**Kick-off: tracked robot arm kit**

Our dealers in hobby electronics and school supplies want a kit that teaches driving, arm motion and gripping in one machine. It is a small tracked vehicle with a program-controlled arm and gripper on top. We expect to sell 2,000 sets a year. This is a cheap product: dealers compare such kits by price first.

**Vehicle**
- Without the arm's overhang, it fits a shelf space 220 mm long and 190 mm wide. It weighs no more than 1.1 kg with its cells.
- It drives at 0.4 m/s or more on a hard indoor floor, turns on the spot, climbs a 10° board and passes over a 10 mm high cable cover.

**Arm**
- It lifts 20 g at any point of its reach. Lifts last seconds, and the arm rests between them.
- The gripper's tips reach at least 200 mm from the axis on which the arm swings, and the swing covers at least 150°.
- It grips things at heights from 60 to 180 mm above the floor; the lessons set them on blocks.
- It holds round things of 20 to 30 mm, and thin ones such as pencils. What it carries stays level.

**Power and control**
- The supply is 7.4 V nominal. Mixed use draws 10 W on average, and one charge lasts 1.5 hours.
- The cells come out for charging without taking the machine apart.
- It carries the Uno-format controller that schools already program: 68.6 × 53.3 mm, headers at 2.54 mm pitch, 5.5 × 2.1 mm power jack.

**Building it**
- The buyer assembles it with ordinary hand tools, and can replace any single broken piece.
- Use is indoors and dry.

Processes and suppliers are open. Please come back with a layout, the loads on each drive and a frank list of weak spots.

---

## What the brief asks of the drives

The working mass is 0.99 kg, an estimate. A 10° board then needs 0.99 × 9.81 × sin 10° = 1.7 N of pull, plus track drag. For the arm I budget 32 g for the claw, 25 g for the forearm with its links and 20 g for the load. At full stretch they tip the swing axis with (0.032 × 0.185 + 0.020 × 0.223 + 0.025 × 0.128) × 9.81 = 0.13 N m. That figure, more than the driving, shapes the machine.

## Choices of layout

| Question | Chosen | Rejected, and why |
|---|---|---|
| Where the track motors sit | diagonally opposite, left rear and right front | On one axle line: two motors of 39 mm over their terminals need 78 mm, and the chassis is 69 mm wide inside |
| Where the cells go | on the chassis, under a second deck | Between the motors: 65 mm is free there, and the two-cell box is 89 mm long |
| How the elbow is driven | a servo beside the shoulder, through a crank and rod | A servo at the elbow: the shoulder must then hold the whole arm, over 0.12 N m against a 0.06 N m rating |
| How the load stays level | two more parallelograms | A wrist servo: about 9 g more at the far end, and a fifth channel |
| How the arm is made | flat plates cut from sheet | Moulded pieces: 26 shapes would each need a mould, for 2,000 sets |

## Tracks, wheels and ground clearance

The track is a bought chain of 48 links, 8 mm in pitch and 42 mm wide. A sprocket of 20 teeth puts its pins on a 51.1 mm circle and the axle 28.8 mm above the floor. The 33 mm gearbox then clears the floor by 12.3 mm. With 18 teeth it would clear by 9.7 mm and catch the cable cover.

At 200 rpm the track runs 20 × 8 × 200 / 60 = 533 mm/s. The two motors, rated 0.1 N m each, pull 2 × 0.1 / 0.0256 = 7.8 N.

A brass coupling carries each sprocket. Each idler turns on a brass sleeve, whose bolt slides 4 mm in the chassis to tension the track.

## An arm whose servos stay in the box

Boom and forearm are 80 mm each. The crank and the forearm's tail are both 35 mm, so the elbow servo sets the forearm's angle to the ground one to one. The shoulder then feels everything beyond the elbow on an 80 mm lever only.

| Axis | Needed with 20 g | Servo rated / stall |
|---|---|---|
| Swing | inertia and friction only, on level ground | 0.06 / 0.17 N m |
| Shoulder | 0.077 × 9.81 × 0.080 = 0.060, plus 0.004 for the boom | 0.06 / 0.17 N m |
| Elbow | 0.052 × 9.81 × 0.080 = 0.041, plus 0.025 × 9.81 × 0.040 = 0.010 for the forearm's own weight | 0.06 / 0.17 N m |
| Claw | 0.75 N at each tip at the rated torque; 20 g then needs a friction of 0.13 | 0.06 / 0.17 N m |

All four are the common 9 g servo. With the boom level, the shoulder works slightly above its rating, which suits only lifts of seconds.

Plates are 3 mm thick. A boom plate 10 mm deep with a 3.2 mm hole sees 170 / 48 = 3.5 MPa at servo stall, or about 10 if the slots' sharp corners treble it, against some 70 for acrylic, so stiffness and handling set the thickness.

Each passive pivot is an M3 screw, threaded into one plate and running in a 3.2 mm hole in the next, with 0.2 mm between plates. The threads are drilled and tapped, which leaves little hoop stress in the acrylic. A nylon patch holds each screw, because liquid thread lock crazes acrylic.

The box floor hangs from the base servo's horn on two bolts 24 mm apart, which share the tipping moment at 0.13 / 0.024 = 5.4 N each.

## A claw for round and thin things

One servo pulls the right jaw, and gear teeth turn the left. The jaws are 40 mm long and open to 50 mm. Their hollow is about 16 mm wide when shut, so the tips close in front of a round thing of 20 to 30 mm. Serrated tips take thin things. Pins and teeth have about 5° of play, so the crank runs on past shut to press the jaws.

## Materials and processes at 2,000 sets

| Pieces | Material | Process, and what it asks |
|---|---|---|
| Chassis | aluminium 5052-H32, 1.5 mm | punched, formed and folded; 1.5 mm inside radius |
| Deck, box, links, claw: 31 pieces | acrylic, 3 mm | laser cut; everything flat, joined by tabs, T-slots and screws |
| Sprockets, idler halves | ABS | moulded; draft, and two slides for the sprocket's waist |
| Idler tyres | TPE | moulded; stretched over a ridge on the rim |
| Couplings, idler sleeves | brass C360 | turned from bar |
| Shield | FR4 | two-layer board |

Moulds pay for the wheels because their shapes are round and deep, and a set uses two sprockets, four idler halves and four tyres. Motors, servos, tracks, standoffs, controller, cells and screws are bought.

## Power and wires round a turning box

Two 2.6 Ah cells hold 2 × 3.7 × 2.6 = 19.2 Wh, and 1.5 hours at 10 W takes 15 Wh. The shield carries a fuse, a switch for all drives, a 5 V, 3 A converter for the servos and a double bridge for the motors; of these, only the switch is drawn.

The battery box is 23 mm high under a deck 30 mm up. Six low bridges in the chassis fence it in, and foam strips press it down. Lifted 2 mm over the rear bridge, it slides out on a loop of lead.

At the shield's height the servo box sweeps a 44.1 mm radius, and the shield's edge stands 2.6 mm outside that; the servos' tails reach further, but pass above the shield. The arm's three leads are tied in a bundle that swings with the box. About 145 mm of each hangs free from there to its plug, which is never more than about 103 mm away.

## Building and mending it

1. Motors, standoffs, wheels and tracks go on the chassis.
2. The deck follows, with the base servo and controller.
3. The box is built up from the right side; boom, forearm and triangle hang in it, and the left side closes it.
4. The claw completes the arm; the shield, leads and battery follow.

Every servo is centred before its horn goes on. The arm comes apart with hex keys, a screwdriver and a small spanner. So does the forearm, whose web holds each bar by two tabs and a screw between them: epoxy would resist racking better, but one broken bar would then cost the buyer the whole forearm.

## Check against the brief

| Target | Verdict |
|---|---|
| 220 × 190 mm | Met: about 189 mm over the rear loop of lead, 169 mm over the sprocket hubs |
| 1.1 kg | To be weighed: 0.99 kg by estimate, which leaves 0.11 kg for the turntable ring |
| 0.4 m/s | 0.53 m/s unloaded; loaded speed to be tested |
| Turn on the spot, 10° board | Torque is ample: at a friction of 1, turning takes 0.99 × 9.81 × 0.112 / (4 × 0.125) = 2.2 N a track, and the board 0.85 N, of 3.9 N rated; the plastic links' grip on smooth board is to be tested |
| 10 mm cable cover | The gearboxes clear it by 2.3 mm; climbing it is to be tested |
| 20 g at any reach | Within stall; 0.064 N m at a level boom slightly exceeds the shoulder's 0.06 rating, so long holds there miss. Short lifts to be tested; if they overheat the servo, a stronger one of its size must replace it. Between lifts the buyer's program must stand the boom upright |
| 200 mm reach, 150° swing | Met: 239 mm, 180° |
| Grip from 60 to 180 mm high | Met: about 45 to 205 mm |
| Round 20 to 30 mm, thin things | Met by geometry; grip to be tested |
| Load stays level | By linkage; sag from pivot play to be tested |
| 7.4 V, 10 W, 1.5 h | To be tested: the cells hold 1.9 h at 10 W, but fall below the controller's 7 V input before they are empty; if that cuts the run short, the shield's converter must feed the controller's 5 V pin |
| Cells out without dismantling | Met; the box's lid has one screw |
| Uno-format controller | Met: 68.6 × 53.3 mm, 2.54 mm pitch, 5.5 × 2.1 mm jack |
| Hand tools, single spares | Hand tools: met, with the shield supplied soldered. Single spares: missed at the soldered shield, which is replaced whole. The forearm comes apart into single pieces; whether it racks on its screws is to be tested. Question to the buyer: may the soldered shield count as one piece? |
| Indoors and dry | Met: plastics, brass, painted aluminium and plated screws need no sealing there |
| Low price | Not costed; the cost of a set at 2,000 a year must be worked out and compared with rival kits |

The weak spots:
- The arm cannot pick from the floor. Longer links would, but the shoulder has no torque left for them.
- The base servo's plain bush carries the whole tipping moment, so the arm nods a little and must never serve as a handle. Pupils will lift the machine by it all the same, and 0.99 kg could drop. A safe hold is missed: before release a turntable ring must, at some cost and weight, hold the box to the deck against pull and tilt, with the deck's slot for the wires moved out of its way, and be tested with the whole machine hanging from the arm. How it fits has still to be worked out: only 3.5 mm is free between the heads of the base servo's ear screws and the lower edges of the box, and a 3 mm ring with a 3 mm lip under it needs more. The model has neither the ring nor the moved slot.
- The buyer's program must keep boom and forearm between 25° and 155° apart; no stop does it. Stops must be added to the plates, or the limit built into a library supplied with the kit; neither exists yet.
- Screws running in acrylic wear, and the plates break if dropped. Every plate must be on sale singly, and a wear test must settle whether the pivots need brass bushes.

design.py (build123d, millimetres) builds the pieces and their assembly, and ends with product, the parts list, where each made piece names the folder of its shop programs. Its other words: bodies: what moves as one, the first standing still; joins: how the copies of a body hold; joints: a tree, each at 0 in the pose drawn; loops: pins that close a linkage; couples: gears, screws, belts and cables; rolls: how it runs on the floor; cables: drawn only; order: each copy with the way it comes from, and how far; show: about six seconds of the product at work; along: threaded on before the wire is fixed; in_place: wound, tied or threaded where it sits; yearly: how many are made in a year; spec: the ratings, loads, sizes and flows of such a product; drives: what moves each axis; tools: tool points with their payload. Part 1 of 3:

FILE: design.py
"""Tracked robot arm kit: a skid-steered tank with a four-servo arm of laser-cut acrylic. x runs to the rear, y to the robot's right."""

import math

from build123d import *


# Plates and fasteners
T = 3  # extruded acrylic sheet, within 0.15
PLAY = 0.2  # between plates that turn on each other, and round a tab in its slot
LAYER = T + PLAY
SLOT = T + PLAY
M2, M3, M4 = 2, 3, 4
PIVOT_HOLE = 3.2  # an M3 screw runs in it
TAPPED = M3  # drilled and tapped, so that its screw leaves the acrylic without hoop stress
M2_HOLE, M3_HOLE, M4_HOLE = 2.2, 3.4, 4.5
TAPPING, TAPPING_HOLE, TAPPING_PILOT = 2.2, 2.4, 1.7
NUT_SLOT = (2.6, 5.7)  # traps an ISO 4032 M3 nut
NUT_H = 2.4
TAB_LEAD = 0.4  # chamfer that leads a tab into its slot

# Track, a model tank's chain of plastic links on steel pins, sold made up; the wheels are cut to its stubs, web and guide horns
PITCH = 8
TEETH = 20
RUN_LINKS = 14  # in each straight run
LINKS = TEETH + 2 * RUN_LINKS
PITCH_R = PITCH / 2 / math.sin(math.pi / TEETH)
TRACK_W = 42
TRACK_Y = 62.5  # middle of each track
KNUCKLE_R = 2.3
LINK_WEB = 1.6
LINK_W = 30.6  # between the sprocket's rings
TIGHT_KNUCKLES = [(-TRACK_W / 2, -12.2), (-3.8, 3.8), (12.2, TRACK_W / 2)]  # the outer two end in the stubs that the teeth drive
FREE_KNUCKLES = [(-12, -4), (4, 12)]
GROUSER_H, GROUSER_W = 3.2, 1.4
RIB_H, RIB_W = 2.9, 1
GUIDE_Y, GUIDE_H, GUIDE = 12, 4.7, (2.8, 2)
PIN_D = 1.5

# Wheels; z runs outward along the axle from the middle of the track
WHEELBASE = RUN_LINKS * PITCH
AXLE_Z = PITCH_R + GROUSER_H
DRAFT = 1
TIP_R, SEAT_R = 28, 2.45
RING_IN, RING_OUT = LINK_W / 2 + 0.4, 18
TOOTH_LEAD = 1.1  # the teeth taper on their inner side, and steer the links in
BAND_R, BAND_H = 22.8, 0.4  # the raised band that carries the rivet heads
DRUM_R, DRUM_BORE = 20.2, 18.4
SPOKES, SPOKE_W, SPOKE_FOOT, SPOKE_BLEND = 10, 1.7, 12, 1.4
HUB_R, HUB_TOP, WELL_R = 11.3, 22, 5.5
WHEEL_FLOOR = 2
RIVET_R = 21.6
HEX_AF, HEX_DEPTH, NAVE_R = 10, 8, 7.2  # the coupling's socket
TYRE_R, RIM_R, RIM_IN, RIM_OUT = 23.25, 21, 13.5, 19
RIDGE_R, RIDGE_W, TYRE_STRETCH = 22, 1.4, 0.5  # the rim's ridge lies in a groove of the tyre
RIDGE_Z, GATE_GAP = (RIM_IN + RIM_OUT) / 2, 36
BOSS_R, BOSS_TOP, BOLT_R = 8, 16.5, 6.3
BEARING_HALF, RECESS_R = 10.5, 4.2
PEG_R, PEG_D, PEG_L, PEG_CRUSH = 12, 2.4, 3, 0.04
JOURNAL_D, SLEEVE_D, SLEEVE_BORE = 6, 8, 4.2
JOURNAL_HALF = BEARING_HALF + PLAY
WASHER_D, WASHER_BORE, WASHER_T = 8, 4.3, 0.5  # ISO 7092 M4, keeps the idler's halves together on their sleeve

# Chassis and decks
DECK_L, DECK_W = 143, 72
POST_X, POST_Y, POST_H, POST_AF = 125, 27.5, 30, 5
MID_X = POST_X / 2
SHEET, BEND_R = 1.5, 1.5
CHASSIS_Z = 49
SKIRT, LOBE = 13.5, 35  # depth of the flanges, and of their lobes
MOTOR_LOBE, IDLER_LOBE, LOBE_R = 42, 30, 6
TENSION, IDLER_SLOT = 4, 4.3  # travel of an idler in its slot, and the slot's width
CHASSIS_SLOTS = [(47, 13.5, 36), (39.5, 28, 32)]  # from the middle, across, length
WIRE_HOLE_X, WIRE_HOLE_D = 44.5, 13
DECK_Z = CHASSIS_Z + POST_H + T
DECK_SLOT = (39, -10, 24, 8)  # x, y, length and width of the wires' way
POSTS = [(x, y) for x in (0, POST_X) for y in (-POST_Y, POST_Y)]
SLEEVE_L = TRACK_Y - DECK_W / 2 + JOURNAL_HALF

# Gear motor 33GB-520
GEARBOX_D, GEARBOX_L, CAN_D, CAN_L, CAP_L = 33, 15, 32.4, 19, 2
SHAFT_D, SHAFT_FLAT, SHAFT_L, SHAFT_OFF = 4, 3.5, 12, 7
MOTOR_PCD, MOTOR_BOSS, MOTOR_BOSS_HOLE = 26, 7, 7.4
TAG_R = 12
MOTOR_HOLES = [(SHAFT_OFF + MOTOR_PCD / 2 * math.cos(math.radians(a)), MOTOR_PCD / 2 * math.sin(math.radians(a))) for a in (0, 120, 240)]
COUPLING_L, COUPLING_THREAD, COUPLING_CORE, GRUB_AT, GRUB_L = 25, 12.5, 3.3, 4.5, 4
COUPLING_Y = TRACK_Y - COUPLING_L
COUPLING_BORE_L = DECK_W / 2 - SHEET + SHAFT_L - COUPLING_Y  # the shaft's end stops on the bore's step, which lines the sprocket up with its idler
COUPLING_STEP = 3.5

# Micro servo; z runs along its output from the underside of the ears
CASE_L, CASE_W, CASE_UP, CASE_DOWN, CASE_AX = 22.8, 12.2, 7.5, 15.9, 6.1
CASE_MID = CASE_L / 2 - CASE_AX
EARS, EAR_T, EAR_PITCH = 32.3, 2.5, 27.8
TOWER_D, TOWER_TOP, TOWER_GEAR = 11.6, 11.8, 5.6
SPLINE_D, SPLINE_ROOT, SPLINE_TEETH, SPLINE_TOP = 4.8, 4.3, 20, 14.8
HORN_SEAT, HORN_T, HORN_HUB, HORN_REACH, HORN_SCREW_R = 15.1, 1.5, 7.2, 15.5, 12
CROSS_REACH = 8.5  # the short arms of the base's horn
HORN_FLOOR = 15.6  # under its centre screw
HORN_SCREW_L = 5
LEAD_Z, WIRE = -12, 1.1
WINDOW, WINDOW_R = (CASE_L + 0.5, CASE_W + 0.5), 0.7
LEAD_NOTCH = (3, 4.4)

# Arm; x and z from the shoulder axis, angles from the rear toward the top
YAW, BOOM_ANGLE, CRANK_ANGLE = -7, 112, 44
BASE_X, BASE_BACK = 16, 11  # the base axis on the deck, and behind the shoulder
BASE_PLATE = (32, 48)
BASE_SCREWS = (12, 19)
LINK_L, CRANK_L = 80, 35
BOOM_W, BAR_W, ROD_W, EYE_R, HORN_BOSS_R, TAIL_R = 10, 9, 8, 5.5, 7.5, 3.6
REAR_OFFSET, WRIST_OFFSET = (37, 16.5), (-9, 17)  # the levelling parallelograms
BOOM_Y = 14  # inner face of the right boom plate, and of the crank on the left
RIGHT_FOREARM_Y, TRIANGLE_Y, SIDE_Y, LEVEL_ROD_Y = (BOOM_Y + k * LAYER for k in (1, 2, 3, 4))
CRANK_Y, DRIVE_ROD_Y, LEFT_FOREARM_Y, LEFT_BOOM_Y, SUPPORT_Y = (-BOOM_Y - T + k * LAYER for k in range(5))
SERVO_Y = BOOM_Y + HORN_SEAT
BOX_FRONT, BOX_REAR, BOX_TOP, BOX_BOTTOM = -13.5, 44.5, 13.5, -30
CROSS_X, CROSS_TOP, CROSS_BOTTOM, CROSS_SCREW = (-10, 41), -10.5, -28.5, -19
CROSS_TABS = (-26, -12)
CROSS_NUT, CROSS_NOTCH = 4, (12, 3.8)
FLOOR_Z = -25.5
FLOOR_TABS = [(1.5, 14), (32, 10)]  # middle and length
SUPPORT_TAB = (-18.5, 7)
COLLAR_X, COLLAR_W, COLLAR_SCREW = (-10.5, 27), 26, 10
SHOULDER_Z = DECK_Z + T + HORN_SEAT - T - FLOOR_Z
TAB, WEB_TAB = 6, T - 0.3  # the boom web's tabs end under the faces that the forearm sweeps
WEB_FROM, WEB_TO, WEB_NUT = 10, 72, 3
LEFT_TABS, RIGHT_TABS, LEFT_SCREW, RIGHT_SCREW = (14, 67), (24, 67), 47.5, 36
WEB_WINDOWS, LEAD_WINDOW = (24, 57), (5, 8)
TIE_AT, TIE_L = 48, 18  # the forearm's web, with a screw to each bar on its middle
TIE_TAB, TIE_TABS, TIE_NUT = 4, (TIE_AT - 5.8, TIE_AT + 5.8), 2.2

# Claw; x from the wrist axis, y from its middle
CLAW_Y = (LEFT_BOOM_Y + BOOM_Y + T) / 2
CLAW_W = BOOM_Y + T - LEFT_BOOM_Y
CLAW_FRONT, CLAW_COLLAR_FRONT, CLAW_REAR = -36.5, -20, 17.5
CLAW_SCREWS = [(x, y) for x in (-16.5, 14) for y in (-8.5, 8.5)]
REAR_WINDOW = (CLAW_Y + 2, -17)
TONGUE_H = EAR_T + 0.2  # the screws clamp the lugs' tongues first, and then draw the plates' ends on to the servo's ears
LUG, TONGUE = TONGUE_H + 2 * T, 18
JAW_X, JAW_L, JAW_TIP = -32, 40, -7
HOLLOW = [(12, -1), (24, 0)]  # start and middle of the hollow, which shuts round things of 16 to 40 mm; the tips take thinner ones
MODULE, JAW_TEETH, PRESSURE, BACKLASH = 2, 8, 25, 0.2
JAW_Y = MODULE * JAW_TEETH / 2
JAW_ARM, JAW_ARM_ANGLE = 11, 107
CLAW_PLATE_Z = -TONGUE_H / 2 - T
CLAW_SERVO_Z = CLAW_PLATE_Z + T + EAR_T
JAW_Z, CLAW_LINK_Z, CLAW_CRANK_Z = (CLAW_PLATE_Z - k * LAYER for k in (1, 2, 3))

# Controller and shield, to the Arduino Uno R3 pattern; x along the board from its USB end
BOARD_L, BOARD_W, BOARD_T = 68.6, 53.3, 1.6
BOARD_X, BOARD_SPACER = 116, 2  # set back to stand 2.6 clear of the servo box's sweep
BOARD_HOLES = [(13.97, 2.54), (66.04, 7.62), (66.04, 35.56), (15.24, 50.8)]
GRID = 2.54
HEADERS = [(27.94, 2.54, 8), (50.8, 2.54, 6), (45.72, 50.8, 8), (18.8, 50.8, 10)]  # first pin and count
SOCKET_H, HEADER_H, POST, POST_GRIP = 8.5, 5, 0.64, 0.6
USB_Y, JACK_Y, JACK_Z, JACK_OUT = 38.1, 7.6, 6.5, 1.8
SHIELD_Z = BOARD_T + SOCKET_H + HEADER_H
TERMINAL_PITCH, TERMINAL_POLES, TERMINAL = 3.5, 4, (14.5, 7, 8.5)
TERMINALS = [(8.5, 49.2, 180), (8.5, 4.1, 0), (64.3, 20, 90)]  # motors, battery, sensors; the wires enter from -y before the turn
SOCKET_PITCH, SOCKET_X = 2, 6.3  # JST PH, side entry
GAMEPAD_Y, RECEIVER_Y = 37.4, 25.2
SWITCH, SWITCH_AT, SWITCH_PITCH = (11.6, 5, 6), (3, 14.4), 3
SERVO_PINS_AT, SERVO_PINS_STEP = (42, 38), 3.6  # the first of the four headers, and from one to the next
RADIO_AT = (48, 10)

# Battery box
BATTERY, BATTERY_X = (89, 43, 23), 83
STOP_L, STOP_W, STOP_H, STOP_PLAY, STOP_STEP = 14, 3, 2, 0.4, 28  # six bridges in the chassis, clear of its slots, fence the box in
STOP_X, STOP_Y = (size / 2 + STOP_PLAY + STOP_W / 2 for size in BATTERY[:2])
STOPS = [stop for side in (-1, 1) for stop in ((BATTERY_X - MID_X + side * STOP_X, 0, 90), (-STOP_STEP / 2, side * STOP_Y, 0), (STOP_STEP / 2, side * STOP_Y, 0))]
PAD_W, PAD_L, PAD_STEP, PAD_Y = 12, 26, 22, 7  # foam strips under the deck keep the box down between them
PAD_FREE, PAD_FITTED = 10, POST_H - BATTERY[2]  # squeezed by 30%
CELL_D, CELL_L, CONTACT = 18.4, 68, 2.5  # protected 18650
BATTERY_WALL, CELL_X, CELL_STEP, LID_SCREW_X = 1.6, -6, 19.8, 37.5

# Wiring
POWER_WIRE = 1.3
PLUG_L, PLUG_TAIL_L, PLUG_DROOP = 10, 11, 32
BUNDLE = (73, 8, 29)  # from the shoulder: the arm's three leads, tied upright, swing with the servo box
TIE_R, TIE_WIRE, TIE_TURNS = 3.7, 1.4, 5

UP = (Align.CENTER, Align.CENTER, Align.MIN)
DOWN = (Align.CENTER, Align.CENTER, Align.MAX)


def polar(radius, angle, centre=(0, 0)):
    return centre[0] + radius * math.cos(math.radians(angle)), centre[1] + radius * math.sin(math.radians(angle))


def plus(a, b):
    return a[0] + b[0], a[1] + b[1]


def lean(height, angle=DRAFT):
    return height * math.tan(math.radians(angle))


SHOULDER = (0, 0)
ELBOW = polar(LINK_L, BOOM_ANGLE)
CRANK_PIN = polar(CRANK_L, CRANK_ANGLE)
TAIL = plus(ELBOW, CRANK_PIN)
WRIST = polar(-LINK_L, CRANK_ANGLE, ELBOW)
FOREARM_ANGLE = CRANK_ANGLE + 180
TRIANGLE_REAR, TRIANGLE_FRONT, LUG_TOP = plus(ELBOW, REAR_OFFSET), plus(ELBOW, WRIST_OFFSET), plus(WRIST, WRIST_OFFSET)
PLUG_TAIL = Pos(0, 0, PLUG_L) * Rot(0, -PLUG_DROOP, 0) * Pos(0, 0, PLUG_TAIL_L)
CLAW_SHAFT = (-CASE_MID, 0)
CLAW_PIN, JAW_PIN = polar(JAW_ARM, JAW_ARM_ANGLE, CLAW_SHAFT), polar(JAW_ARM, JAW_ARM_ANGLE, (JAW_X, JAW_Y))
JAW_EYE = polar(JAW_ARM, 180 - JAW_ARM_ANGLE)  # the link's pin, seen from the jaw
CLAW_LINK_L = math.dist(CLAW_PIN, JAW_PIN)
CLAW_LINK_ANGLE = math.degrees(math.atan2(JAW_Y, JAW_X + CASE_MID))


# Features of the sketch that is open


def bar(start, end, width):
    SlotCenterPoint(((start + end) / 2, 0), (end, 0), width)


def holes(d, *places):
    with Locations(*places):
        Circle(d / 2, mode=Mode.SUBTRACT)


def slots(size, *places):
    with Locations(*places):
        Rectangle(*size, mode=Mode.SUBTRACT)


def patch(x0, x1, y0, y1, radius=0, mode=Mode.ADD):
    with Locations(((x0 + x1) / 2, (y0 + y1) / 2)):
        if radius:
            RectangleRounded(abs(x1 - x0), abs(y1 - y0), radius, mode=mode)
        else:
            Rectangle(abs(x1 - x0), abs(y1 - y0), mode=mode)


def t_slot(edge, inward, nut, depth):
    """A screw's slot from a point on the edge, crossed by the slot for its nut."""
    with Locations(Location(edge, inward)):
        patch(-1, depth, -PIVOT_HOLE / 2, PIVOT_HOLE / 2, mode=Mode.SUBTRACT)
        slots(NUT_SLOT, (nut + NUT_SLOT[0] / 2, 0))


def taper(r0, x1, r1):
    """A circle on the origin, one at x1, and the tangents between them."""
    angle = math.degrees(math.acos((r0 - r1) / x1))
    out = math.copysign(1, x1)
    with BuildSketch() as outline:
        with BuildLine():
            Line(polar(r0, angle), polar(r1, angle, (x1, 0)))
            ThreePointArc(polar(r1, angle, (x1, 0)), (x1 + out * r1, 0), polar(r1, -angle, (x1, 0)))
            Line(polar(r1, -angle, (x1, 0)), polar(r0, -angle))
            ThreePointArc(polar(r0, -angle), (-out * r0, 0), polar(r0, angle))
        make_face()
    add(outline.sketch if outline.face().normal_at().Z > 0 else -outline.face())


def tab(root, outward, width, length=T):
    """A tab from a point on the edge, its end chamfered."""
    side = [(-1, width / 2), (length - TAB_LEAD, width / 2), (length, width / 2 - TAB_LEAD)]
    with Locations(Location(root, outward)):
        Polygon(*[(x, -y) for x, y in side], *side[::-1], align=None)


def servo_window(x):
    with Locations((x, 0)):
        RectangleRounded(*WINDOW, WINDOW_R, mode=Mode.SUBTRACT)


def horn_boss():
    taper(HORN_BOSS_R, -HORN_SCREW_R, TAIL_R)


def horn_holes(*sides):
    holes(HORN_HUB + PLAY, (0, 0))
    holes(TAPPING_HOLE, *[(side * HORN_SCREW_R, 0) for side in sides])


def spline(more=0):
    Polygon(*[polar((SPLINE_ROOT if k % 2 else SPLINE_D) / 2 + more, 180 * k / SPLINE_TEETH) for k in range(2 * SPLINE_TEETH)], align=None)


# Running gear


def track_link():
    """From its own pin at x = 0 to the next link's at x = PITCH; the tread looks to +z."""
    spine = (KNUCKLE_R + PLAY, PITCH - KNUCKLE_R - PLAY)
    clipped = [(max(a, -LINK_W / 2), min(b, LINK_W / 2)) for a, b in TIGHT_KNUCKLES]
    eyes = [(a + b) / 2 for a, b in FREE_KNUCKLES]
    tread = Plane.XY.offset(LINK_WEB / 2)
    with BuildPart() as link:
        with BuildSketch():
            patch(*spine, -LINK_W / 2, LINK_W / 2)
            for a, b in clipped:
                patch(0, PITCH / 2, a, b)
            for a, b in FREE_KNUCKLES:
                patch(PITCH / 2, PITCH, a, b)
            slots((1.4, 2), *[(4.6, y) for y in eyes])
        extrude(amount=LINK_WEB / 2, both=True)
        for x, spans in ((0, TIGHT_KNUCKLES), (PITCH, FREE_KNUCKLES)):
            for a, b in spans:
                with Locations((x, (a + b) / 2, 0)):
                    Cylinder(KNUCKLE_R, b - a, rotation=(90, 0, 0))
        with BuildSketch(tread):  # the grouser steps round the knuckles
            for a, b in clipped:
                patch(spine[1] - GROUSER_W, spine[1], a, b)
            for a, b in FREE_KNUCKLES:
                patch(6.2, 6.2 + GROUSER_W, a, b)
        extrude(amount=GROUSER_H - LINK_WEB / 2, taper=2)
        with BuildSketch(tread):  # ribs
            for y in eyes:
                for side in (-1, 1):
                    corners = [(spine[0], y + side * 1), (6.6, y + side * 2.3), (6.6, y + side * (2.3 + RIB_W)), (spine[0], y + side * (1 + RIB_W))]
                    Polygon(*corners[::side], align=None)
            for y in (-2.3, 2.3, -14.3, 14.3):
                patch(0, 4.6, y - RIB_W / 2, y + RIB_W / 2)
        extrude(amount=RIB_H - LINK_WEB / 2, taper=2)
        with BuildSketch(Plane.YZ):  # a crest runs out on each stub
            for side in (-1, 1):
                Polygon(*[(side * y, z) for y, z in ((12.6, 1.5), (20.6, 1.5), (20.6, 2.1), (17, 3), (12.6, 3))][::side], align=None)
        extrude(amount=0.6, both=True)
        with BuildSketch(Plane.XY.offset(-LINK_WEB / 2)):  # guide horns
            with Locations((PITCH / 2, -GUIDE_Y), (PITCH / 2, GUIDE_Y)):
                Rectangle(*GUIDE)
        extrude(amount=LINK_WEB / 2 - GUIDE_H, taper=6)
        Cylinder(PIN_D / 2, LINK_W, rotation=(90, 0, 0))
    return link.part


def make_track():
    """About the middle of its loop: forward along the top, round the front wheel, and back."""
    top = [(WHEELBASE / 2 - k * PITCH, PITCH_R) for k in range(RUN_LINKS)]
    front = [polar(PITCH_R, 90 + k * 360 / TEETH, (-WHEELBASE / 2, 0)) for k in range(TEETH // 2)]
    pins = [Vector(side * x, 0, side * z) for side in (1, -1) for x, z in top + front]
    link = track_link()
    with BuildPart() as track:
        with Locations([Plane(a, x_dir=b - a, z_dir=(a - b).cross(Vector(0, 1, 0))) for a, b in zip(pins, pins[1:] + pins[:1])]):
            add(link, clean=False)
    return track.part


def tooth_ring():
    """Seats for the links' stubs; each flank is an arc about the next stub, so that a link swings in and out."""
    step, flank = 360 / TEETH, PITCH - SEAT_R
    spread = math.degrees(math.acos((TIP_R**2 + PITCH_R**2 - flank**2) / (2 * TIP_R * PITCH_R)))
    with BuildSketch() as ring:
        with BuildLine():
            for k in range(TEETH):
                a = k * step
                stub = polar(PITCH_R, a)
                before, after = polar(SEAT_R, a - 90 - step / 2, stub), polar(SEAT_R, a + 90 + step / 2, stub)
                RadiusArc(polar(TIP_R, a - step + spread), before, -flank)
                ThreePointArc(before, polar(PITCH_R - SEAT_R, a), after)
                RadiusArc(after, polar(TIP_R, a + step - spread), -flank)
                Line(polar(TIP_R, a + step - spread), polar(TIP_R, a + spread))
        make_face()
        Circle(DRUM_R - 0.6, mode=Mode.SUBTRACT)
    return ring.sketch


def sprocket_waist(reach):
    """The room between the two rings of teeth, which widens outward and flares beyond the pitch circle."""
    side = [(r, RING_IN + lean(r - DRUM_R) + flare) for r, flare in ((DRUM_R, 0), (PITCH_R, 0), (TIP_R + 0.1, TOOTH_LEAD), (reach, TOOTH_LEAD))]
    Polygon(*[(r, -z) for r, z in side], *side[::-1], align=None)


def make_sprocket():
    band, bead, roof, skirt = RING_OUT + BAND_H, RING_OUT + 0.8, HUB_TOP - 1.8, HUB_R - 1.8
    with BuildPart() as sprocket:
        with BuildSketch(Plane.XY.offset(SPOKE_FOOT)):  # spokes
            Circle(DRUM_BORE + 0.7)
            Circle(HUB_R - 0.7, mode=Mode.SUBTRACT)
        extrude(amount=HUB_TOP - SPOKE_FOOT)
        with BuildSketch(Plane.XY.offset(SPOKE_FOOT)) as windows:
            Circle(DRUM_BORE + 0.1)
            Circle(HUB_R - 0.1, mode=Mode.SUBTRACT)
            with PolarLocations((HUB_R + DRUM_BORE) / 2, SPOKES):
                Rectangle(DRUM_BORE - HUB_R + 1.4, SPOKE_W, mode=Mode.SUBTRACT)
            fillet(windows.vertices(), SPOKE_BLEND)
        extrude(amount=HUB_TOP - SPOKE_FOOT, taper=-DRAFT, mode=Mode.SUBTRACT)
        with BuildSketch(Plane.XZ):  # their crown
            with BuildLine():
                ThreePointArc((HUB_R - 1, HUB_TOP - 0.4), (15, 20.7), (DRUM_R, RING_OUT - 0.6))
                Polyline((DRUM_R, RING_OUT - 0.6), (DRUM_R, HUB_TOP + 1), (HUB_R - 1, HUB_TOP + 1), (HUB_R - 1, HUB_TOP - 0.4))
            make_face()
        revolve(axis=Axis.Z, mode=Mode.SUBTRACT)
        with BuildSketch(Plane.XZ) as section:  # drum, and hub with the well for its screw
            corners = [(NAVE_R + lean(roof + HEX_DEPTH, 0.6), roof), (skirt, roof), (WELL_R - lean(HUB_TOP - WHEEL_FLOOR, 0.6), WHEEL_FLOOR)]
            Polygon((DRUM_BORE + lean(SPOKE_FOOT + RING_OUT, 0.6), -RING_OUT), (DRUM_R, -RING_OUT), (DRUM_R, RING_OUT), (BAND_R, RING_OUT), (BAND_R - 0.1, band), (DRUM_R, band), (DRUM_R - 0.2, bead),
                    (DRUM_BORE + lean(bead - SPOKE_FOOT), bead), (DRUM_BORE, SPOKE_FOOT), align=None)
            Polygon((M4_HOLE / 2, -HEX_DEPTH), (NAVE_R, -HEX_DEPTH), *corners[:2], (skirt + lean(roof - SPOKE_FOOT), SPOKE_FOOT), (HUB_R, SPOKE_FOOT),
                    (HUB_R - lean(HUB_TOP - SPOKE_FOOT), HUB_TOP), (WELL_R, HUB_TOP), corners[2], (M4_HOLE / 2, WHEEL_FLOOR), align=None)
            fillet([section.vertices().sort_by_distance(corner)[0] for corner in corners], 0.6)
        revolve(axis=Axis.Z)
        for z in (-RING_OUT, RING_IN):
            extrude(Pos(0, 0, z) * tooth_ring(), amount=RING_OUT - RING_IN)
        with BuildSketch(Plane.XZ):
            sprocket_waist(TIP_R + 1)
        revolve(axis=Axis.Z, mode=Mode.SUBTRACT)
        with Locations((0, 0, band)), PolarLocations(RIVET_R, TEETH, 180 / TEETH):
            Cone(0.7, 0.5, 0.5, align=UP)
        with BuildSketch():  # socket for the coupling
            RegularPolygon(HEX_AF / 2 + 0.05, 6, major_radius=False)
        extrude(amount=-HEX_DEPTH, taper=-0.6, mode=Mode.SUBTRACT)
    return sprocket.part


def rim_outline(less=0):
    """The tyre's seat from its inner face outward, with the ridge that holds the tyre both ways."""
    foot, crest = RIDGE_W / 2 + 0.1, RIDGE_W / 2
    edge = RIM_R - lean(RIDGE_Z - foot - RIM_IN)
    side = [(edge, RIDGE_Z - RIM_IN), (RIM_R, foot), (RIDGE_R, crest)]
    return [(r - less, RIDGE_Z - z) for r, z in side] + [(r - less, RIDGE_Z + z) for r, z in side[::-1]]


def make_idler_half():
    with BuildPart() as half:
        with PolarLocations(PEG_R, 2, 45):  # pegs for the other half
            Cone(PEG_D / 2, PEG_D / 2 + lean(15.5, 0.6), 15.5, align=UP)
            Cylinder(PEG_D / 2, PEG_L, align=DOWN)
        chamfer(half.edges().group_by(Axis.Z)[0], 0.4)
        with PolarLocations(PEG_R, 2, -45):  # sockets for its pegs
            Cone(PEG_D / 2 + 1.2, PEG_D / 2 + 1.2 + lean(15.5, 0.6), 15.5, align=UP)
            with Locations((0, 0, PEG_L + PLAY)):
                Cone(PEG_D / 2 - 0.1, PEG_D / 2 - 0.1 - lean(11), 11, align=UP, mode=Mode.SUBTRACT)
        with BuildSketch(), PolarLocations(PEG_R, 2, -45):  # a peg crushes their six flats
            RegularPolygon(PEG_D / 2 - PEG_CRUSH, 6, major_radius=False)
        extrude(amount=PEG_L + PLAY, mode=Mode.SUBTRACT)
        with BuildSketch(Plane.XZ) as section:  # hub, dish, rim and drum
            bore, corners = JOURNAL_D / 2 + 0.1, [(6, 13.6), (DRUM_BORE - lean(16.2), 16.2)]
            Polygon((bore + lean(BEARING_HALF, 0.6), 0), (5, 0), (5 + lean(8), 8), (5.9, 9), corners[0], (BOSS_R, 13.6), corners[1], (DRUM_BORE, 0),
                    (DRUM_R - 0.1 - lean(RIM_IN), 0), (DRUM_R - 0.1, RIM_IN), *rim_outline(), (19.8, RIM_OUT), (19.3, 18.3), (BOSS_R + 0.3, 15.5),
                    (BOSS_R, BOSS_TOP + 0.3), (BOSS_R - 0.5, BOSS_TOP + 0.3), (BOSS_R - 0.7, BOSS_TOP), (RECESS_R + lean(BOSS_TOP - BEARING_HALF), BOSS_TOP), (RECESS_R, BEARING_HALF), (bore, BEARING_HALF), align=None)
            fillet([section.vertices().sort_by_distance(corner)[0] for corner in corners], 0.6)
        revolve(axis=Axis.Z)
        with BuildSketch(Plane.XZ.rotated((0, 0, -GATE_GAP / 2))):  # a gap in the ridge sinks the gate's vestige
            patch(RIM_R, TYRE_R, RIM_IN, RIM_OUT)
        revolve(axis=Axis.Z, revolution_arc=GATE_GAP, mode=Mode.SUBTRACT)
        with Locations((0, 0, BOSS_TOP)), PolarLocations(BOLT_R, 6, 20):
            Cone(0.8, 0.65, 0.9, align=UP)
    return half.part


def make_tyre():
    """Stretched over the rim; it is alike on both sides."""
    with BuildPart() as tyre:
        with BuildSketch(Plane.XZ) as section:
            Polygon((TYRE_R, RIM_IN), (TYRE_R, RIM_OUT), *rim_outline(TYRE_STRETCH)[::-1], align=None)
            fillet(section.vertices().group_by(Axis.X)[-1], 0.6)
        revolve(axis=Axis.Z)
    return tyre.part


def make_idler_sleeve():
    with BuildPart() as sleeve:
        Cylinder(SLEEVE_D / 2, SLEEVE_L - 2 * JOURNAL_HALF, align=UP)
        Cylinder(JOURNAL_D / 2, SLEEVE_L, align=UP)
        ends = sleeve.edges().filter_by(GeomType.CIRCLE).sort_by(Axis.Z)
        chamfer([ends[0], ends[-1]], 0.3)
        Hole(SLEEVE_BORE / 2, SLEEVE_L)
    return sleeve.part


def make_coupling():
    with BuildPart() as coupling:
        with BuildSketch():
            RegularPolygon(HEX_AF / 2, 6, major_radius=False)
        extrude(amount=COUPLING_L)
        with BuildSketch(Plane.XZ):  # turned ends, the shaft's bore and the thread of the wheel's screw
            Polygon((SHAFT_D / 2 + 0.31, 0), (HEX_AF / 2 - 0.2, 0), (HEX_AF / 2 + 1.3, 1.5), (HEX_AF / 2 + 1.3, COUPLING_L - 1.5), (HEX_AF / 2 - 0.2, COUPLING_L), (M4 / 2, COUPLING_L),
                    (M4 / 2, COUPLING_L - COUPLING_THREAD), (COUPLING_CORE / 2, COUPLING_L - COUPLING_THREAD), (COUPLING_CORE / 2, COUPLING_BORE_L + 0.7),
                    (COUPLING_STEP / 2, COUPLING_BORE_L + 0.6), (COUPLING_STEP / 2, COUPLING_BORE_L), (SHAFT_D / 2 + 0.01, COUPLING_BORE_L), (SHAFT_D / 2 + 0.01, 0.3), align=None)
        revolve(axis=Axis.Z, mode=Mode.INTERSECT)
        with Locations(Location((0, 0, GRUB_AT), (-90, 0, 0))):
            Cylinder(M3 / 2, HEX_AF, align=UP, mode=Mode.SUBTRACT)
    return coupling.part


def chassis_holes():
    """The openings in the chassis' top, about its middle."""
    with BuildSketch() as openings:
        with GridLocations(POST_X, 2 * POST_Y, 2, 2):
            Circle(M3_HOLE / 2)
        for x, y, length in CHASSIS_SLOTS:
            with GridLocations(2 * x, 2 * y, 2, 2):
                SlotOverall(length, M3_HOLE)
        with GridLocations(2 * WIRE_HOLE_X, 0, 2, 1):
            Circle(WIRE_HOLE_D / 2)
    return openings.sketch


def chassis_flange():
    """The right flange, x along the chassis and y down from its top: the motor in front, the idler behind."""
    end, axle = DECK_L / 2, CHASSIS_Z - AXLE_Z
    with BuildSketch() as flange:
        Polygon((-end, 0), (end, 0), (end, LOBE), (end - IDLER_LOBE, LOBE), (end - IDLER_LOBE, SKIRT), (MOTOR_LOBE - end, SKIRT), (MOTOR_LOBE - end, LOBE), (-end, LOBE), align=None)
        fillet([v for v in flange.vertices() if v.Y > 1], LOBE_R)
        holes(MOTOR_BOSS_HOLE, (-WHEELBASE / 2, axle))
        holes(M3_HOLE, *[plus(hole, (-WHEELBASE / 2, axle)) for hole in MOTOR_HOLES])
        with Locations((WHEELBASE / 2, axle)):
            SlotCenterToCenter(TENSION, IDLER_SLOT, mode=Mode.SUBTRACT)
    return flange.sketch


def make_chassis():
    """A channel whose top lies on z = 0."""
    outer, edge = BEND_R + SHEET, DECK_W / 2
    with BuildPart() as chassis:
        for side in (-1, 1):
            add(extrude(Plane((0, side * (edge - SHEET), 0), x_dir=(side, 0, 0), z_dir=(0, side, 0)) * chassis_flange(), amount=SHEET, dir=(0, side, 0), mode=Mode.PRIVATE))
        Box(DECK_L, DECK_W, outer, align=DOWN, mode=Mode.SUBTRACT)
        with BuildSketch(Plane.YZ):  # the top and its two bends
            patch(-edge, edge, -LOBE, 0, outer)
            patch(SHEET - edge, edge - SHEET, -LOBE, -SHEET, BEND_R, Mode.SUBTRACT)
            patch(-edge, edge, -LOBE, -outer, mode=Mode.SUBTRACT)
        extrude(amount=DECK_L / 2, both=True)
        extrude(chassis_holes(), amount=-SHEET, mode=Mode.SUBTRACT)
        for drop, mode in ((0, Mode.ADD), (SHEET, Mode.SUBTRACT)):  # the battery box's stops
            with BuildSketch(*[Plane(Location((x, y, -drop), (0, 0, angle)) * Rot(90, 0, 0)) for x, y, angle in STOPS]):
                Trapezoid(STOP_L, STOP_H, 45, align=(Align.CENTER, Align.MIN))
            extrude(amount=STOP_W / 2, both=True, mode=mode)
    return chassis.part


def on_deck(point):
    """Where a point of the controller lies on the deck."""
    return BOARD_X - point[1], point[0] - BOARD_L / 2


BASE_HOLES = [(BASE_X + side * BASE_SCREWS[0], -side * y) for side in (-1, 1) for y in (0, BASE_SCREWS[1])]
EAR_HOLES = [-CASE_MID - EAR_PITCH / 2, -CASE_MID + EAR_PITCH / 2]


def make_upper_deck():
    with BuildPart() as deck:
        with BuildSketch():
            patch(MID_X - DECK_L / 2, MID_X + DECK_L / 2, -DECK_W / 2, DECK_W / 2, 1)
            holes(M3_HOLE, *POSTS, *BASE_HOLES, *map(on_deck, BOARD_HOLES[:3]))
            with Locations((BASE_X, -CASE_MID)):
                RectangleRounded(WINDOW[1] + 1, EARS + 1, 1, mode=Mode.SUBTRACT)
            with Locations(DECK_SLOT[:2]):
                SlotOverall(*DECK_SLOT[2:], rotation=90, mode=Mode.SUBTRACT)
        extrude(amount=T)
    return deck.part


def make_base_plate():
    """Carries the base servo, whose axis is its origin; the slot for the ears' bolts lets its lead through."""
    with BuildPart() as plate:
        with BuildSketch():
            RectangleRounded(*BASE_PLATE, 3)
            holes(M3_HOLE, *[(x - BASE_X, y) for x, y in BASE_HOLES])
            with Locations(Location((0, -CASE_MID), 90)):
                Rectangle(*WINDOW, mode=Mode.SUBTRACT)
                SlotCenterToCenter(EAR_PITCH + PLAY, M2_HOLE, mode=Mode.SUBTRACT)
        extrude(amount=T)
    return plate.part


# Servo box


def make_box_floor():
    """Bolted to the horn's long arms, which lie fore and aft to take the arm's tipping moment"""
    with BuildPart() as floor:
        with BuildSketch():
            patch(CROSS_X[0] + SLOT / 2, CROSS_X[1] - SLOT / 2, PLAY / 2 - SIDE_Y, SIDE_Y - PLAY / 2)
            for x, length in FLOOR_TABS:
                for side in (-1, 1):
                    tab((x, side * SIDE_Y), side * 90, length)
            with Locations((BASE_BACK, 0)):
                horn_holes(-1, 1)
        extrude(amount=T)
    return floor.part


def side_plate_holes():
    servo_window(CASE_MID)
    holes(TAPPED, (CASE_MID, -COLLAR_SCREW), (CASE_MID, COLLAR_SCREW))
    holes(PIVOT_HOLE, *[(x, CROSS_SCREW) for x in CROSS_X])
    slots((SLOT, SLOT), *[(x, z) for x in CROSS_X for z in CROSS_TABS])
    for x, length in FLOOR_TABS:
        slots((length + PLAY, SLOT), (x, FLOOR_Z + T / 2))


def make_left_side_plate():
    with BuildPart() as plate:
        with BuildSketch():
            patch(BOX_FRONT, BOX_REAR, BOX_BOTTOM, BOX_TOP, 2.5)
            side_plate_holes()
        extrude(amount=T)
    return plate.part


def make_right_side_plate():
    """Its top rises to the foot of the levelling rod."""
    with BuildPart() as plate:
        with BuildSketch() as outline:
            Polygon((BOX_FRONT, BOX_BOTTOM), (BOX_REAR, BOX_BOTTOM), (BOX_REAR, 9), (REAR_OFFSET[0] + 2.5, REAR_OFFSET[1] + 5), (CASE_MID - 3, BOX_TOP), (BOX_FRONT, BOX_TOP), align=None)
            fillet(outline.vertices(), 2.5)
            side_plate_holes()
            holes(TAPPED, REAR_OFFSET)
        extrude(amount=T)
    return plate.part


def cross_plate():
    """x across the box, y up from the shoulder."""
    patch(-SIDE_Y, SIDE_Y, CROSS_BOTTOM, CROSS_TOP)
    for z in CROSS_TABS:
        tab((SIDE_Y, z), 0, T)
        tab((-SIDE_Y, z), 180, T)
    t_slot((-SIDE_Y, CROSS_SCREW), 0, CROSS_NUT, 10)
    t_slot((SIDE_Y, CROSS_SCREW), 180, CROSS_NUT, 10)
    slots((SLOT, SUPPORT_TAB[1] + PLAY), (SUPPORT_Y + T / 2, SUPPORT_TAB[0]))


def make_front_plate():
    with BuildPart() as plate:
        with BuildSketch():
            cross_plate()
            with GridLocations(2 * BOOM_Y + T, 0, 2, 1), Locations((0, CROSS_TOP)):  # room for the tails of boom and crank
                RectangleRounded(CROSS_NOTCH[0], 2 * CROSS_NOTCH[1], 3, mode=Mode.SUBTRACT)
        extrude(amount=T)
    return plate.part


def make_rear_plate():
    with BuildPart() as plate:
        with BuildSketch():
            cross_plate()
            slots(LEAD_WINDOW[::-1], REAR_WINDOW)  # the claw's lead leaves the box here
        extrude(amount=T)
    return plate.part


def make_pivot_support():
    """Bridges the base horn and carries the boom's left pivot."""
    front, rear = CROSS_X[0] + SLOT / 2, CROSS_X[1] - SLOT / 2
    low, high = SUPPORT_TAB[0] - SUPPORT_TAB[1] / 2, SUPPORT_TAB[0] + SUPPORT_TAB[1] / 2
    with BuildPart() as support:
        with BuildSketch():
            Polygon((front, low), (-6, low), (-4, -17), (5, -13), (20, -14), (26, -17), (33, low), (rear, low), (rear, high + 2), (22, -6), polar(EYE_R - 0.5, 55), polar(EYE_R - 0.5, 165), (front, high + 3), align=None)
            Circle(EYE_R)
            tab((CROSS_X[0] + T / 2, SUPPORT_TAB[0]), 180, SUPPORT_TAB[1])
            tab((CROSS_X[1] - T / 2, SUPPORT_TAB[0]), 0, SUPPORT_TAB[1])
            holes(TAPPED, (0, 0))
        extrude(amount=T)
    return support.part


def make_servo_collar():
    """It bears on the servo's ears alone, and so grips them whatever their thickness."""
    with BuildPart() as collar:
        with BuildSketch():
            patch(*COLLAR_X, -COLLAR_W / 2, COLLAR_W / 2, 3)
            servo_window(CASE_MID)
            slots(LEAD_NOTCH, (CASE_MID - WINDOW[0] / 2, 0))
            holes(PIVOT_HOLE, (CASE_MID, -COLLAR_SCREW), (CASE_MID, COLLAR_SCREW))
        extrude(amount=T)
    return collar.part


# Links; each runs along x from its first pivot


def boom_holes(tabs, screw):
    slots((TAB + PLAY, SLOT), *[(s, 0) for s in tabs])
    holes(PIVOT_HOLE, (screw, 0))
    holes(TAPPED, (LINK_L, 0))


def make_right_boom_plate():
    with BuildPart() as plate:
        with BuildSketch():
            bar(0, LINK_L, BOOM_W)
            horn_boss()
            horn_holes(-1, 1)
            boom_holes(RIGHT_TABS, RIGHT_SCREW)
        extrude(amount=T)
    return plate.part


def make_left_boom_plate():
    with BuildPart() as plate:
        with BuildSketch():
            bar(0, LINK_L, BOOM_W)
            holes(PIVOT_HOLE, (0, 0))
            boom_holes(LEFT_TABS, LEFT_SCREW)
        extrude(amount=T)
    return plate.part


def make_boom_web():
    left, right = LEFT_BOOM_Y + T, BOOM_Y
    with BuildPart() as web:
        with BuildSketch():
            Polygon((WEB_FROM, left), (WEB_TO, left), (WEB_TO, right), (HORN_REACH + 4, right), (WEB_FROM, 2), align=None)
            for s in LEFT_TABS:
                tab((s, left), -90, TAB, WEB_TAB)
            for s in RIGHT_TABS:
                tab((s, right), 90, TAB, WEB_TAB)
            t_slot((LEFT_SCREW, left), 90, WEB_NUT, 8)
            t_slot((RIGHT_SCREW, right), -90, WEB_NUT, 8)
            slots(LEAD_WINDOW, *[(s, CLAW_Y) for s in WEB_WINDOWS])
        extrude(amount=T)
    return web.part


def make_elbow_crank():
    with BuildPart() as crank:
        with BuildSketch():
            bar(0, CRANK_L, BAR_W)
            horn_boss()
            horn_holes(-1, 1)
            holes(TAPPED, (CRANK_L, 0))
        extrude(amount=T)
    return crank.part


def make_crank_cheek():
    with BuildPart() as cheek:
        with BuildSketch():
            bar(0, CRANK_L, ROD_W)
            holes(PIVOT_HOLE, (0, 0))
            holes(TAPPED, (CRANK_L, 0))
        extrude(amount=T)
    return cheek.part


def make_long_link():
    with BuildPart() as link:
        with BuildSketch():
            bar(0, LINK_L, ROD_W)
            holes(PIVOT_HOLE, (0, 0), (LINK_L, 0))
        extrude(amount=T)
    return link.part


def make_left_forearm():
    with BuildPart() as forearm:
        with BuildSketch():
            bar(-CRANK_L, LINK_L, BAR_W)
            Circle(EYE_R)
            holes(PIVOT_HOLE, (0, 0), (TIE_AT, 0), (LINK_L, 0))
            holes(TAPPED, (-CRANK_L, 0))
            slots((TIE_TAB + PLAY, SLOT), *[(s, 0) for s in TIE_TABS])
        extrude(amount=T)
    return forearm.part


def make_right_forearm():
    with BuildPart() as forearm:
        with BuildSketch():
            bar(0, LINK_L, ROD_W)
            holes(PIVOT_HOLE, (0, 0), (TIE_AT, 0), (LINK_L, 0))
            slots((TIE_TAB + PLAY, SLOT), *[(s, 0) for s in TIE_TABS])
        extrude(amount=T)
    return forearm.part


def make_forearm_web():
    """Two tabs and a screw between them hold each bar, so that a broken one can be replaced."""
    with BuildPart() as web:
        with BuildSketch():
            patch(TIE_AT - TIE_L / 2, TIE_AT + TIE_L / 2, LEFT_FOREARM_Y + T, RIGHT_FOREARM_Y)
            for s in TIE_TABS:
                tab((s, LEFT_FOREARM_Y + T), -90, TIE_TAB)
                tab((s, RIGHT_FOREARM_Y), 90, TIE_TAB)
            t_slot((TIE_AT, LEFT_FOREARM_Y + T), 90, TIE_NUT, 6)
            t_slot((TIE_AT, RIGHT_FOREARM_Y), -90, TIE_NUT, 6)
            slots(LEAD_WINDOW, (TIE_AT, CLAW_Y))
        extrude(amount=T)
    return web.part


def make_triangle():
    """Three eyes, joined by hollow arcs that touch them."""
    eyes, radii, eye = [Vector(p) for p in (SHOULDER, REAR_OFFSET, WRIST_OFFSET)], (50, 62, 30), BAR_W / 2
    with BuildPart() as triangle:
        with BuildSketch():
            with BuildLine():
                ends = []
                for a, b, r in zip(eyes, eyes[1:] + eyes[:1], radii):
                    centre = (a + b) / 2 + (b - a).normalized().rotate(Axis.Z, -90) * math.sqrt((r + eye) ** 2 - (b - a).length ** 2 / 4)
                    ends.append([p + (centre - p).normalized() * eye for p in (a, b)])
                    RadiusArc(*ends[-1], r)
                for k, p in enumerate(eyes):
                    ThreePointArc(ends[k - 1][1], p + (p * 3 - sum(eyes, Vector())).normalized() * eye, ends[k][0])
            make_face()
            holes(PIVOT_HOLE, SHOULDER)
            holes(TAPPED, REAR_OFFSET, WRIST_OFFSET)
        extrude(amount=T)
    return triangle.part


def make_spacer_ring():
    with BuildPart() as ring:
        with BuildSketch():
            Circle(ROD_W / 2)
            holes(PIVOT_HOLE, (0, 0))
        extrude(amount=T)
    return ring.part


# Claw


def claw_plate(front, screw_hole):
    patch(front, CLAW_REAR, -CLAW_W / 2, CLAW_W / 2, 2)
    servo_window(0)
    slots((LUG + PLAY, 2 * T), (0, -CLAW_W / 2), (0, CLAW_W / 2))
    slots((M3_HOLE, 2), (0, T - CLAW_W / 2), (0, CLAW_W / 2 - T))  # for the tips of the wrist's screws
    holes(screw_hole, *CLAW_SCREWS)


def make_claw_plate():
    with BuildPart() as plate:
        with BuildSketch():
            claw_plate(CLAW_FRONT, TAPPED)
            holes(PIVOT_HOLE, (JAW_X, -JAW_Y), (JAW_X, JAW_Y))
        extrude(amount=T)
    return plate.part


def make_claw_collar():
    with BuildPart() as collar:
        with BuildSketch():
            claw_plate(CLAW_COLLAR_FRONT, PIVOT_HOLE)
            slots(LEAD_NOTCH, (-WINDOW[0] / 2, 0))
        extrude(amount=T)
    return collar.part


def wrist_lug():
    """Its tongues are clamped between the claw's plate and collar"""
    RectangleRounded(LUG, LUG, 1)
    Rectangle(TONGUE, TONGUE_H)


def make_left_wrist_lug():
    with BuildPart() as lug:
        with BuildSketch():
            wrist_lug()
            holes(TAPPED, (0, 0))
        extrude(amount=T)
    return lug.part


def make_right_wrist_lug():
    neck = LUG / 2 + PLAY
    with BuildPart() as lug:
        with BuildSketch():
            wrist_lug()
            Polygon((-LUG / 2, 0), (LUG / 2, 0), (LUG / 2, neck), polar(BAR_W / 2 - 0.1, 35, WRIST_OFFSET), polar(BAR_W / 2 - 0.1, 215, WRIST_OFFSET), (-LUG / 2, neck), align=None)
            with Locations(WRIST_OFFSET):
                Circle(BAR_W / 2)
            holes(TAPPED, (0, 0), WRIST_OFFSET)
        extrude(amount=T)
    return lug.part


def jaw(teeth, *pins):
    """About its pivot, x toward the tip and y outward; stub involute teeth at the angles given."""
    base, tip, root = JAW_Y * math.cos(math.radians(PRESSURE)), JAW_Y + 0.9 * MODULE, JAW_Y - 1.1 * MODULE
    involute = lambda r: math.degrees(math.tan(math.acos(base / r)) - math.acos(base / r))
    half = lambda r: math.degrees((math.pi * MODULE / 2 - BACKLASH) / 2 / JAW_Y) + involute(JAW_Y) - involute(r)
    grip = [(JAW_L - 1.5 * k, JAW_TIP + 0.8 * (k % 2)) for k in range(5)]
    heel, shoulder = polar(ROD_W / 2, 150, JAW_EYE), polar(ROD_W / 2, 80, JAW_EYE)
    with BuildSketch() as outline:
        with BuildLine():
            foot = polar(root, 145)
            Line(heel, foot)
            for a in sorted(teeth):
                rise, fall = [[polar(r, a + side * half(max(r, base))) for r in (root, base, JAW_Y + 0.4, tip)] for side in (-1, 1)]
                RadiusArc(foot, rise[0], -root)
                for flank in (rise, fall):
                    Line(*flank[:2])
                    ThreePointArc(*flank[1:])
                Line(rise[3], fall[3])
                foot = fall[0]
            RadiusArc(foot, polar(root, -8), -root)
            Line(polar(root, -8), HOLLOW[0])
            ThreePointArc(*HOLLOW, grip[-1])
            Polyline(*grip[::-1], (JAW_L, JAW_TIP + 3.5))
            ThreePointArc((JAW_L, JAW_TIP + 3.5), (23, 6.5), shoulder)
            RadiusArc(shoulder, heel, -ROD_W / 2)
        make_face()
        holes(TAPPED, (0, 0), *pins)
    return outline.sketch


def make_right_jaw():
    with BuildPart() as piece:
        extrude(jaw([-k * 360 / JAW_TEETH for k in (1, 2, 3, 4)], JAW_EYE), amount=T, dir=(0, 0, 1))
    return piece.part


def make_left_jaw():
    with BuildPart() as piece:
        extrude(jaw([-(k + 0.5) * 360 / JAW_TEETH for k in (1, 2, 3)]), amount=T, dir=(0, 0, 1))
    return piece.part


def make_claw_crank():
    with BuildPart() as crank:
        with BuildSketch():
            horn_boss()
            taper(HORN_BOSS_R, JAW_ARM, ROD_W / 2)
            horn_holes(-1)
            holes(TAPPED, (JAW_ARM, 0))
        extrude(amount=T)
    return crank.part


def make_claw_link():
    with BuildPart() as link:
        with BuildSketch():
            bar(0, CLAW_LINK_L, ROD_W)
            holes(PIVOT_HOLE, (0, 0), (CLAW_LINK_L, 0))
        extrude(amount=T)
    return link.part


# Shield


def row(count, pitch):
    return [((k - (count - 1) / 2) * pitch, 0) for k in range(count)]


def turned(points, x, y, angle):
    return [polar(p[0], angle, (x, y)) for p in points]


def board_outline():
    Polygon((0, 0), (BOARD_L - GRID, 0), (BOARD_L - GRID, GRID), (BOARD_L, 2 * GRID), (BOARD_L, 37.8), (BOARD_L - GRID, 40.4), (BOARD_L - GRID, 51.8), (64.5, BOARD_W), (0, BOARD_W), align=None)


HEADER_PINS = [(x + k * GRID, y) for x, y, count in HEADERS for k in range(count)]
SERVO_HEADERS = [(SERVO_PINS_AT[0] + k * SERVO_PINS_STEP, SERVO_PINS_AT[1], 90) for k in range(4)]
GAMEPAD, RECEIVER, POWER_SWITCH, RADIO = (SOCKET_X, GAMEPAD_Y, -90), (SOCKET_X, RECEIVER_Y, -90), (*SWITCH_AT, -90), (*RADIO_AT, 0)
TERMINAL_DRILL, HEADER_DRILL, SOCKET_DRILL = 1.2, 1, 0.75


def make_shield():
    with BuildPart() as board:
        with BuildSketch():
            board_outline()
            holes(HEADER_DRILL, *HEADER_PINS, *turned(row(4, GRID), *RADIO), *turned(row(3, SWITCH_PITCH), *POWER_SWITCH))
            for place in SERVO_HEADERS:
                holes(HEADER_DRILL, *turned(row(3, GRID), *place))
            for place in TERMINALS:
                holes(TERMINAL_DRILL, *turned(row(TERMINAL_POLES, TERMINAL_PITCH), *place))
            holes(SOCKET_DRILL, *turned(row(6, SOCKET_PITCH), *GAMEPAD), *turned(row(3, SOCKET_PITCH), *RECEIVER))
        extrude(amount=BOARD_T)
    return board.part


# Bought units


def make_servo_case():
    with BuildPart() as case:
        with Locations((-CASE_MID, 0, -CASE_DOWN)):
            Box(CASE_L, CASE_W, CASE_UP + CASE_DOWN, align=UP)
        fillet(case.edges(), 0.7)
        for z in (CASE_UP - 3.5, LEAD_Z):  # seams of the three shells
            with BuildSketch(Plane.XY.offset(z)):
                with Locations((-CASE_MID, 0)):
                    Rectangle(CASE_L + 1, CASE_W + 1)
                    RectangleRounded(CASE_L - 0.4, CASE_W - 0.4, 0.5, mode=Mode.SUBTRACT)
            extrude(amount=0.25, mode=Mode.SUBTRACT)
        with BuildSketch():
            with Locations((-CASE_MID, 0)):
                RectangleRounded(EARS, CASE_W, 1)
            holes(TAPPING_HOLE, *[(x, 0) for x in EAR_HOLES])
        extrude(amount=EAR_T)
        with BuildSketch(Plane.XY.offset(CASE_UP - 1)):
            Circle(TOWER_D / 2)
            with Locations((-6.6, 0)):
                Circle(TOWER_GEAR / 2)
        extrude(amount=TOWER_TOP - CASE_UP + 1)
        with Locations((0, 0, TOWER_TOP)):
            Hole(SPLINE_D / 2 + 0.05, 4)
        with Locations((CASE_AX, 0, LEAD_Z)):
            Box(2, 3 * WIRE + 0.6, WIRE + 0.6, mode=Mode.SUBTRACT)
        with Locations((-CASE_MID, 0, -CASE_DOWN)), GridLocations(CASE_L - 4, CASE_W - 4, 2, 2):  # the shells' four screws
            Cylinder(1.4, 0.8, align=UP, mode=Mode.SUBTRACT)
            with Locations((0, 0, 0.1)):
                Cone(0.8, 1.15, 0.7, align=UP)
                with PolarLocations(0, 2, angular_range=180):
                    Box(1.2, 0.3, 0.9, mode=Mode.SUBTRACT)
    return case.part


def make_servo_output():
    with BuildPart() as output:
        with Locations((0, 0, TOWER_TOP)):
            Cylinder(SPLINE_D / 2, 3.95, align=DOWN)
        with BuildSketch(Plane.XY.offset(TOWER_TOP)):
            spline()
        extrude(amount=SPLINE_TOP - TOWER_TOP)
        with Locations((0, 0, SPLINE_TOP)):
            Hole(M2 / 2, 5.5)
    return output.part

def servo_horn(*arms, hole=TAPPING_PILOT, cross=()):
    """In the servo's coordinates, its long arms along x."""
    with BuildPart() as horn:
        with BuildSketch(Plane.XY.offset(HORN_SEAT)):
            for side in arms:
                taper(HORN_HUB / 2, side * (HORN_REACH - 2), 2)
                holes(hole, (side * HORN_SCREW_R, 0))
                holes(1, (side * 6, 0), (side * 8.5, 0))
            for side in cross:
                SlotCenterPoint((0, side * CROSS_REACH / 2), (0, side * (CROSS_REACH - 2)), 4)
                holes(1, (0, side * 6))
        extrude(amount=HORN_T)
        with Locations((0, 0, HORN_SEAT)):
            Cylinder(HORN_HUB / 2, T, align=DOWN)
        with BuildSketch(Plane.XY.offset(SPLINE_TOP)):
            spline(0.02)
        extrude(amount=-T, mode=Mode.SUBTRACT)
        with Locations((0, 0, HORN_SEAT + HORN_T)):
            CounterBoreHole(1.1, 2.3, HORN_SEAT + HORN_T - HORN_FLOOR, 3)
    return horn.part


def make_servo_horn():
    return servo_horn(-1, 1)


def make_base_horn():
    return servo_horn(-1, 1, hole=M2_HOLE, cross=(-1, 1))


def make_claw_horn():
    return servo_horn(-1)


def make_gear_motor():
    """The gearbox's face lies on z = 0, and the shaft stands on the origin."""
    with BuildPart() as motor:
        with Locations((SHAFT_OFF, 0, 0)):
            Cylinder(GEARBOX_D / 2, GEARBOX_L, align=DOWN)
            chamfer(motor.edges().filter_by(GeomType.CIRCLE), 0.5)
            Cylinder(CAN_D / 2 - 1, GEARBOX_L + 1, align=DOWN)
        with Locations((SHAFT_OFF, 0, -GEARBOX_L - 0.6)):
            Cylinder(CAN_D / 2, CAN_L - 0.6, align=DOWN)
        Cylinder(MOTOR_BOSS / 2, 2, align=UP)
        Hole(SHAFT_D / 2 + 0.03, 6)
        with Locations(*MOTOR_HOLES):
            Hole(M3 / 2, 5)
    return motor.part


def make_motor_cap():
    with BuildPart() as cap:
        with Locations((SHAFT_OFF, 0, -GEARBOX_L - CAN_L)):
            Cylinder(CAN_D / 2 - 0.2, CAP_L, align=DOWN)
            Cylinder(4.5, CAP_L + 2, align=DOWN)
            with GridLocations(2 * TAG_R, 0, 2, 1):
                Box(0.6, 2.5, CAP_L + 3, align=DOWN)
    return cap.part


def make_motor_shaft():
    with BuildPart() as shaft:
        with Locations((0, 0, SHAFT_L)):
            Cylinder(SHAFT_D / 2, SHAFT_L + 5.95, align=DOWN)
        chamfer(shaft.edges().sort_by(Axis.Z)[-1], 0.3)
        with Locations((0, SHAFT_FLAT, SHAFT_L)):
            Box(SHAFT_D, SHAFT_D, 8, align=DOWN, mode=Mode.SUBTRACT)
    return shaft.part


def make_controller():
    with BuildPart() as uno:
        with BuildSketch():
            board_outline()
            holes(PIVOT_HOLE, *BOARD_HOLES)
        extrude(amount=BOARD_T)
        with BuildSketch(Plane.XY.offset(BOARD_T)):  # crystal, bridge chip, reset button
            patch(14, 25, 24, 28.5, 2)
            patch(17, 22, 32, 37)
            patch(3, 9, 46, 52)
        extrude(amount=3)
        with Locations((6, 49, BOARD_T + 3)):
            Cylinder(1.6, 1, align=UP)
        with Locations((0, 0, BOARD_T)), Locations((18.5, 9), (25.5, 9)):
            Cylinder(3.1, 5.5, align=UP)
    return uno.part


def make_controller_sockets():
    """The black parts of the controller: header sockets, processor and the 5.5 x 2.1 jack."""
    with BuildPart() as sockets:
        with BuildSketch(Plane.XY.offset(BOARD_T)):
            for x, y, count in HEADERS:
                patch(x - GRID / 2, x + (count - 0.5) * GRID, y - GRID / 2, y + GRID / 2)
            slots((POST_GRIP, POST_GRIP), *HEADER_PINS)
        extrude(amount=SOCKET_H)
        with Locations((46.5, 16.5, BOARD_T)):
            Box(35, 9, 6, align=UP)
        with Locations((7 - JACK_OUT - 0.6, JACK_Y, BOARD_T)):
            Box(12.8, 9, 11, align=UP)
        with Locations(Location((-JACK_OUT, JACK_Y, BOARD_T + JACK_Z), (0, 90, 0))):
            Cylinder(2.75, 10, align=UP, mode=Mode.SUBTRACT)
    return sockets.part


def make_usb_socket():
    """USB type B."""
    with BuildPart() as usb:
        with Locations((1.8, USB_Y, BOARD_T)):
            Box(16.2, 12, 10.9, align=UP)
        with BuildSketch(Plane.YZ.offset(-6.3)):
            with Locations((USB_Y, BOARD_T + 5.5)):
                Polygon((-4.2, -3.9), (4.2, -3.9), (4.2, 2.4), (2.7, 3.9), (-2.7, 3.9), (-4.2, 2.4), align=None)
                Rectangle(5.6, 3.2, mode=Mode.SUBTRACT)
        extrude(amount=9, mode=Mode.SUBTRACT)
    return usb.part


def pin_strip(count, body, above, below):
    with BuildPart() as strip:
        Box(count * GRID - 0.1, GRID - 0.1, body, align=UP)
        with Locations((0, 0, -below)), Locations(*row(count, GRID)):
            Box(POST, POST, below + body + above, align=UP)
    return strip.part


def make_stacking_header(count):
    return pin_strip(count, HEADER_H, 3, 6)


def make_servo_header():
    return pin_strip(3, 2.5, 6, 3)


def make_radio_header():
    return pin_strip(4, 2.5, 6, 3)


def make_servo_plug():
    with BuildPart() as plug:
        Box(3 * GRID + 0.2, GRID + 0.1, 14, align=UP)
        chamfer(plug.edges().filter_by(Axis.Z).group_by(Axis.Y)[0], 0.5)  # the key
        with Locations(*row(3, GRID)):
            Box(POST_GRIP, POST_GRIP, 14, align=UP, mode=Mode.SUBTRACT)
            with Locations((0, 0, 14)):  # a cavity for each crimp contact
                Box(1.7, 1.7, 9, align=DOWN, mode=Mode.SUBTRACT)
    return plug.part


def make_terminal_block():
    length, depth, height = TERMINAL
    with BuildPart() as block:
        with BuildSketch(Plane.YZ):
            Polygon((-depth / 2, 0), (depth / 2, 0), (depth / 2, 5.5), (depth / 2 - 0.6, height), (0.9 - depth / 2, height), (-depth / 2, 5.5), align=None)
        extrude(amount=length / 2, both=True)
        with Locations((0, 0, height)), GridLocations(length, 0, 2, 1):  # grooves for coupling blocks end to end
            Box(0.8, 1.2, 4, align=DOWN, mode=Mode.SUBTRACT)
        with Locations(*row(TERMINAL_POLES, TERMINAL_PITCH)):
            Cylinder(0.45, 3.4, align=DOWN)
            with Locations((0, -depth / 2, 3)):
                Box(2.4, 6, 3.4, mode=Mode.SUBTRACT)
            with Locations((0, 0, height)):
                Hole(1.35, 1.5)
                Box(2.4, 0.5, 4, mode=Mode.SUBTRACT)
    return block.part
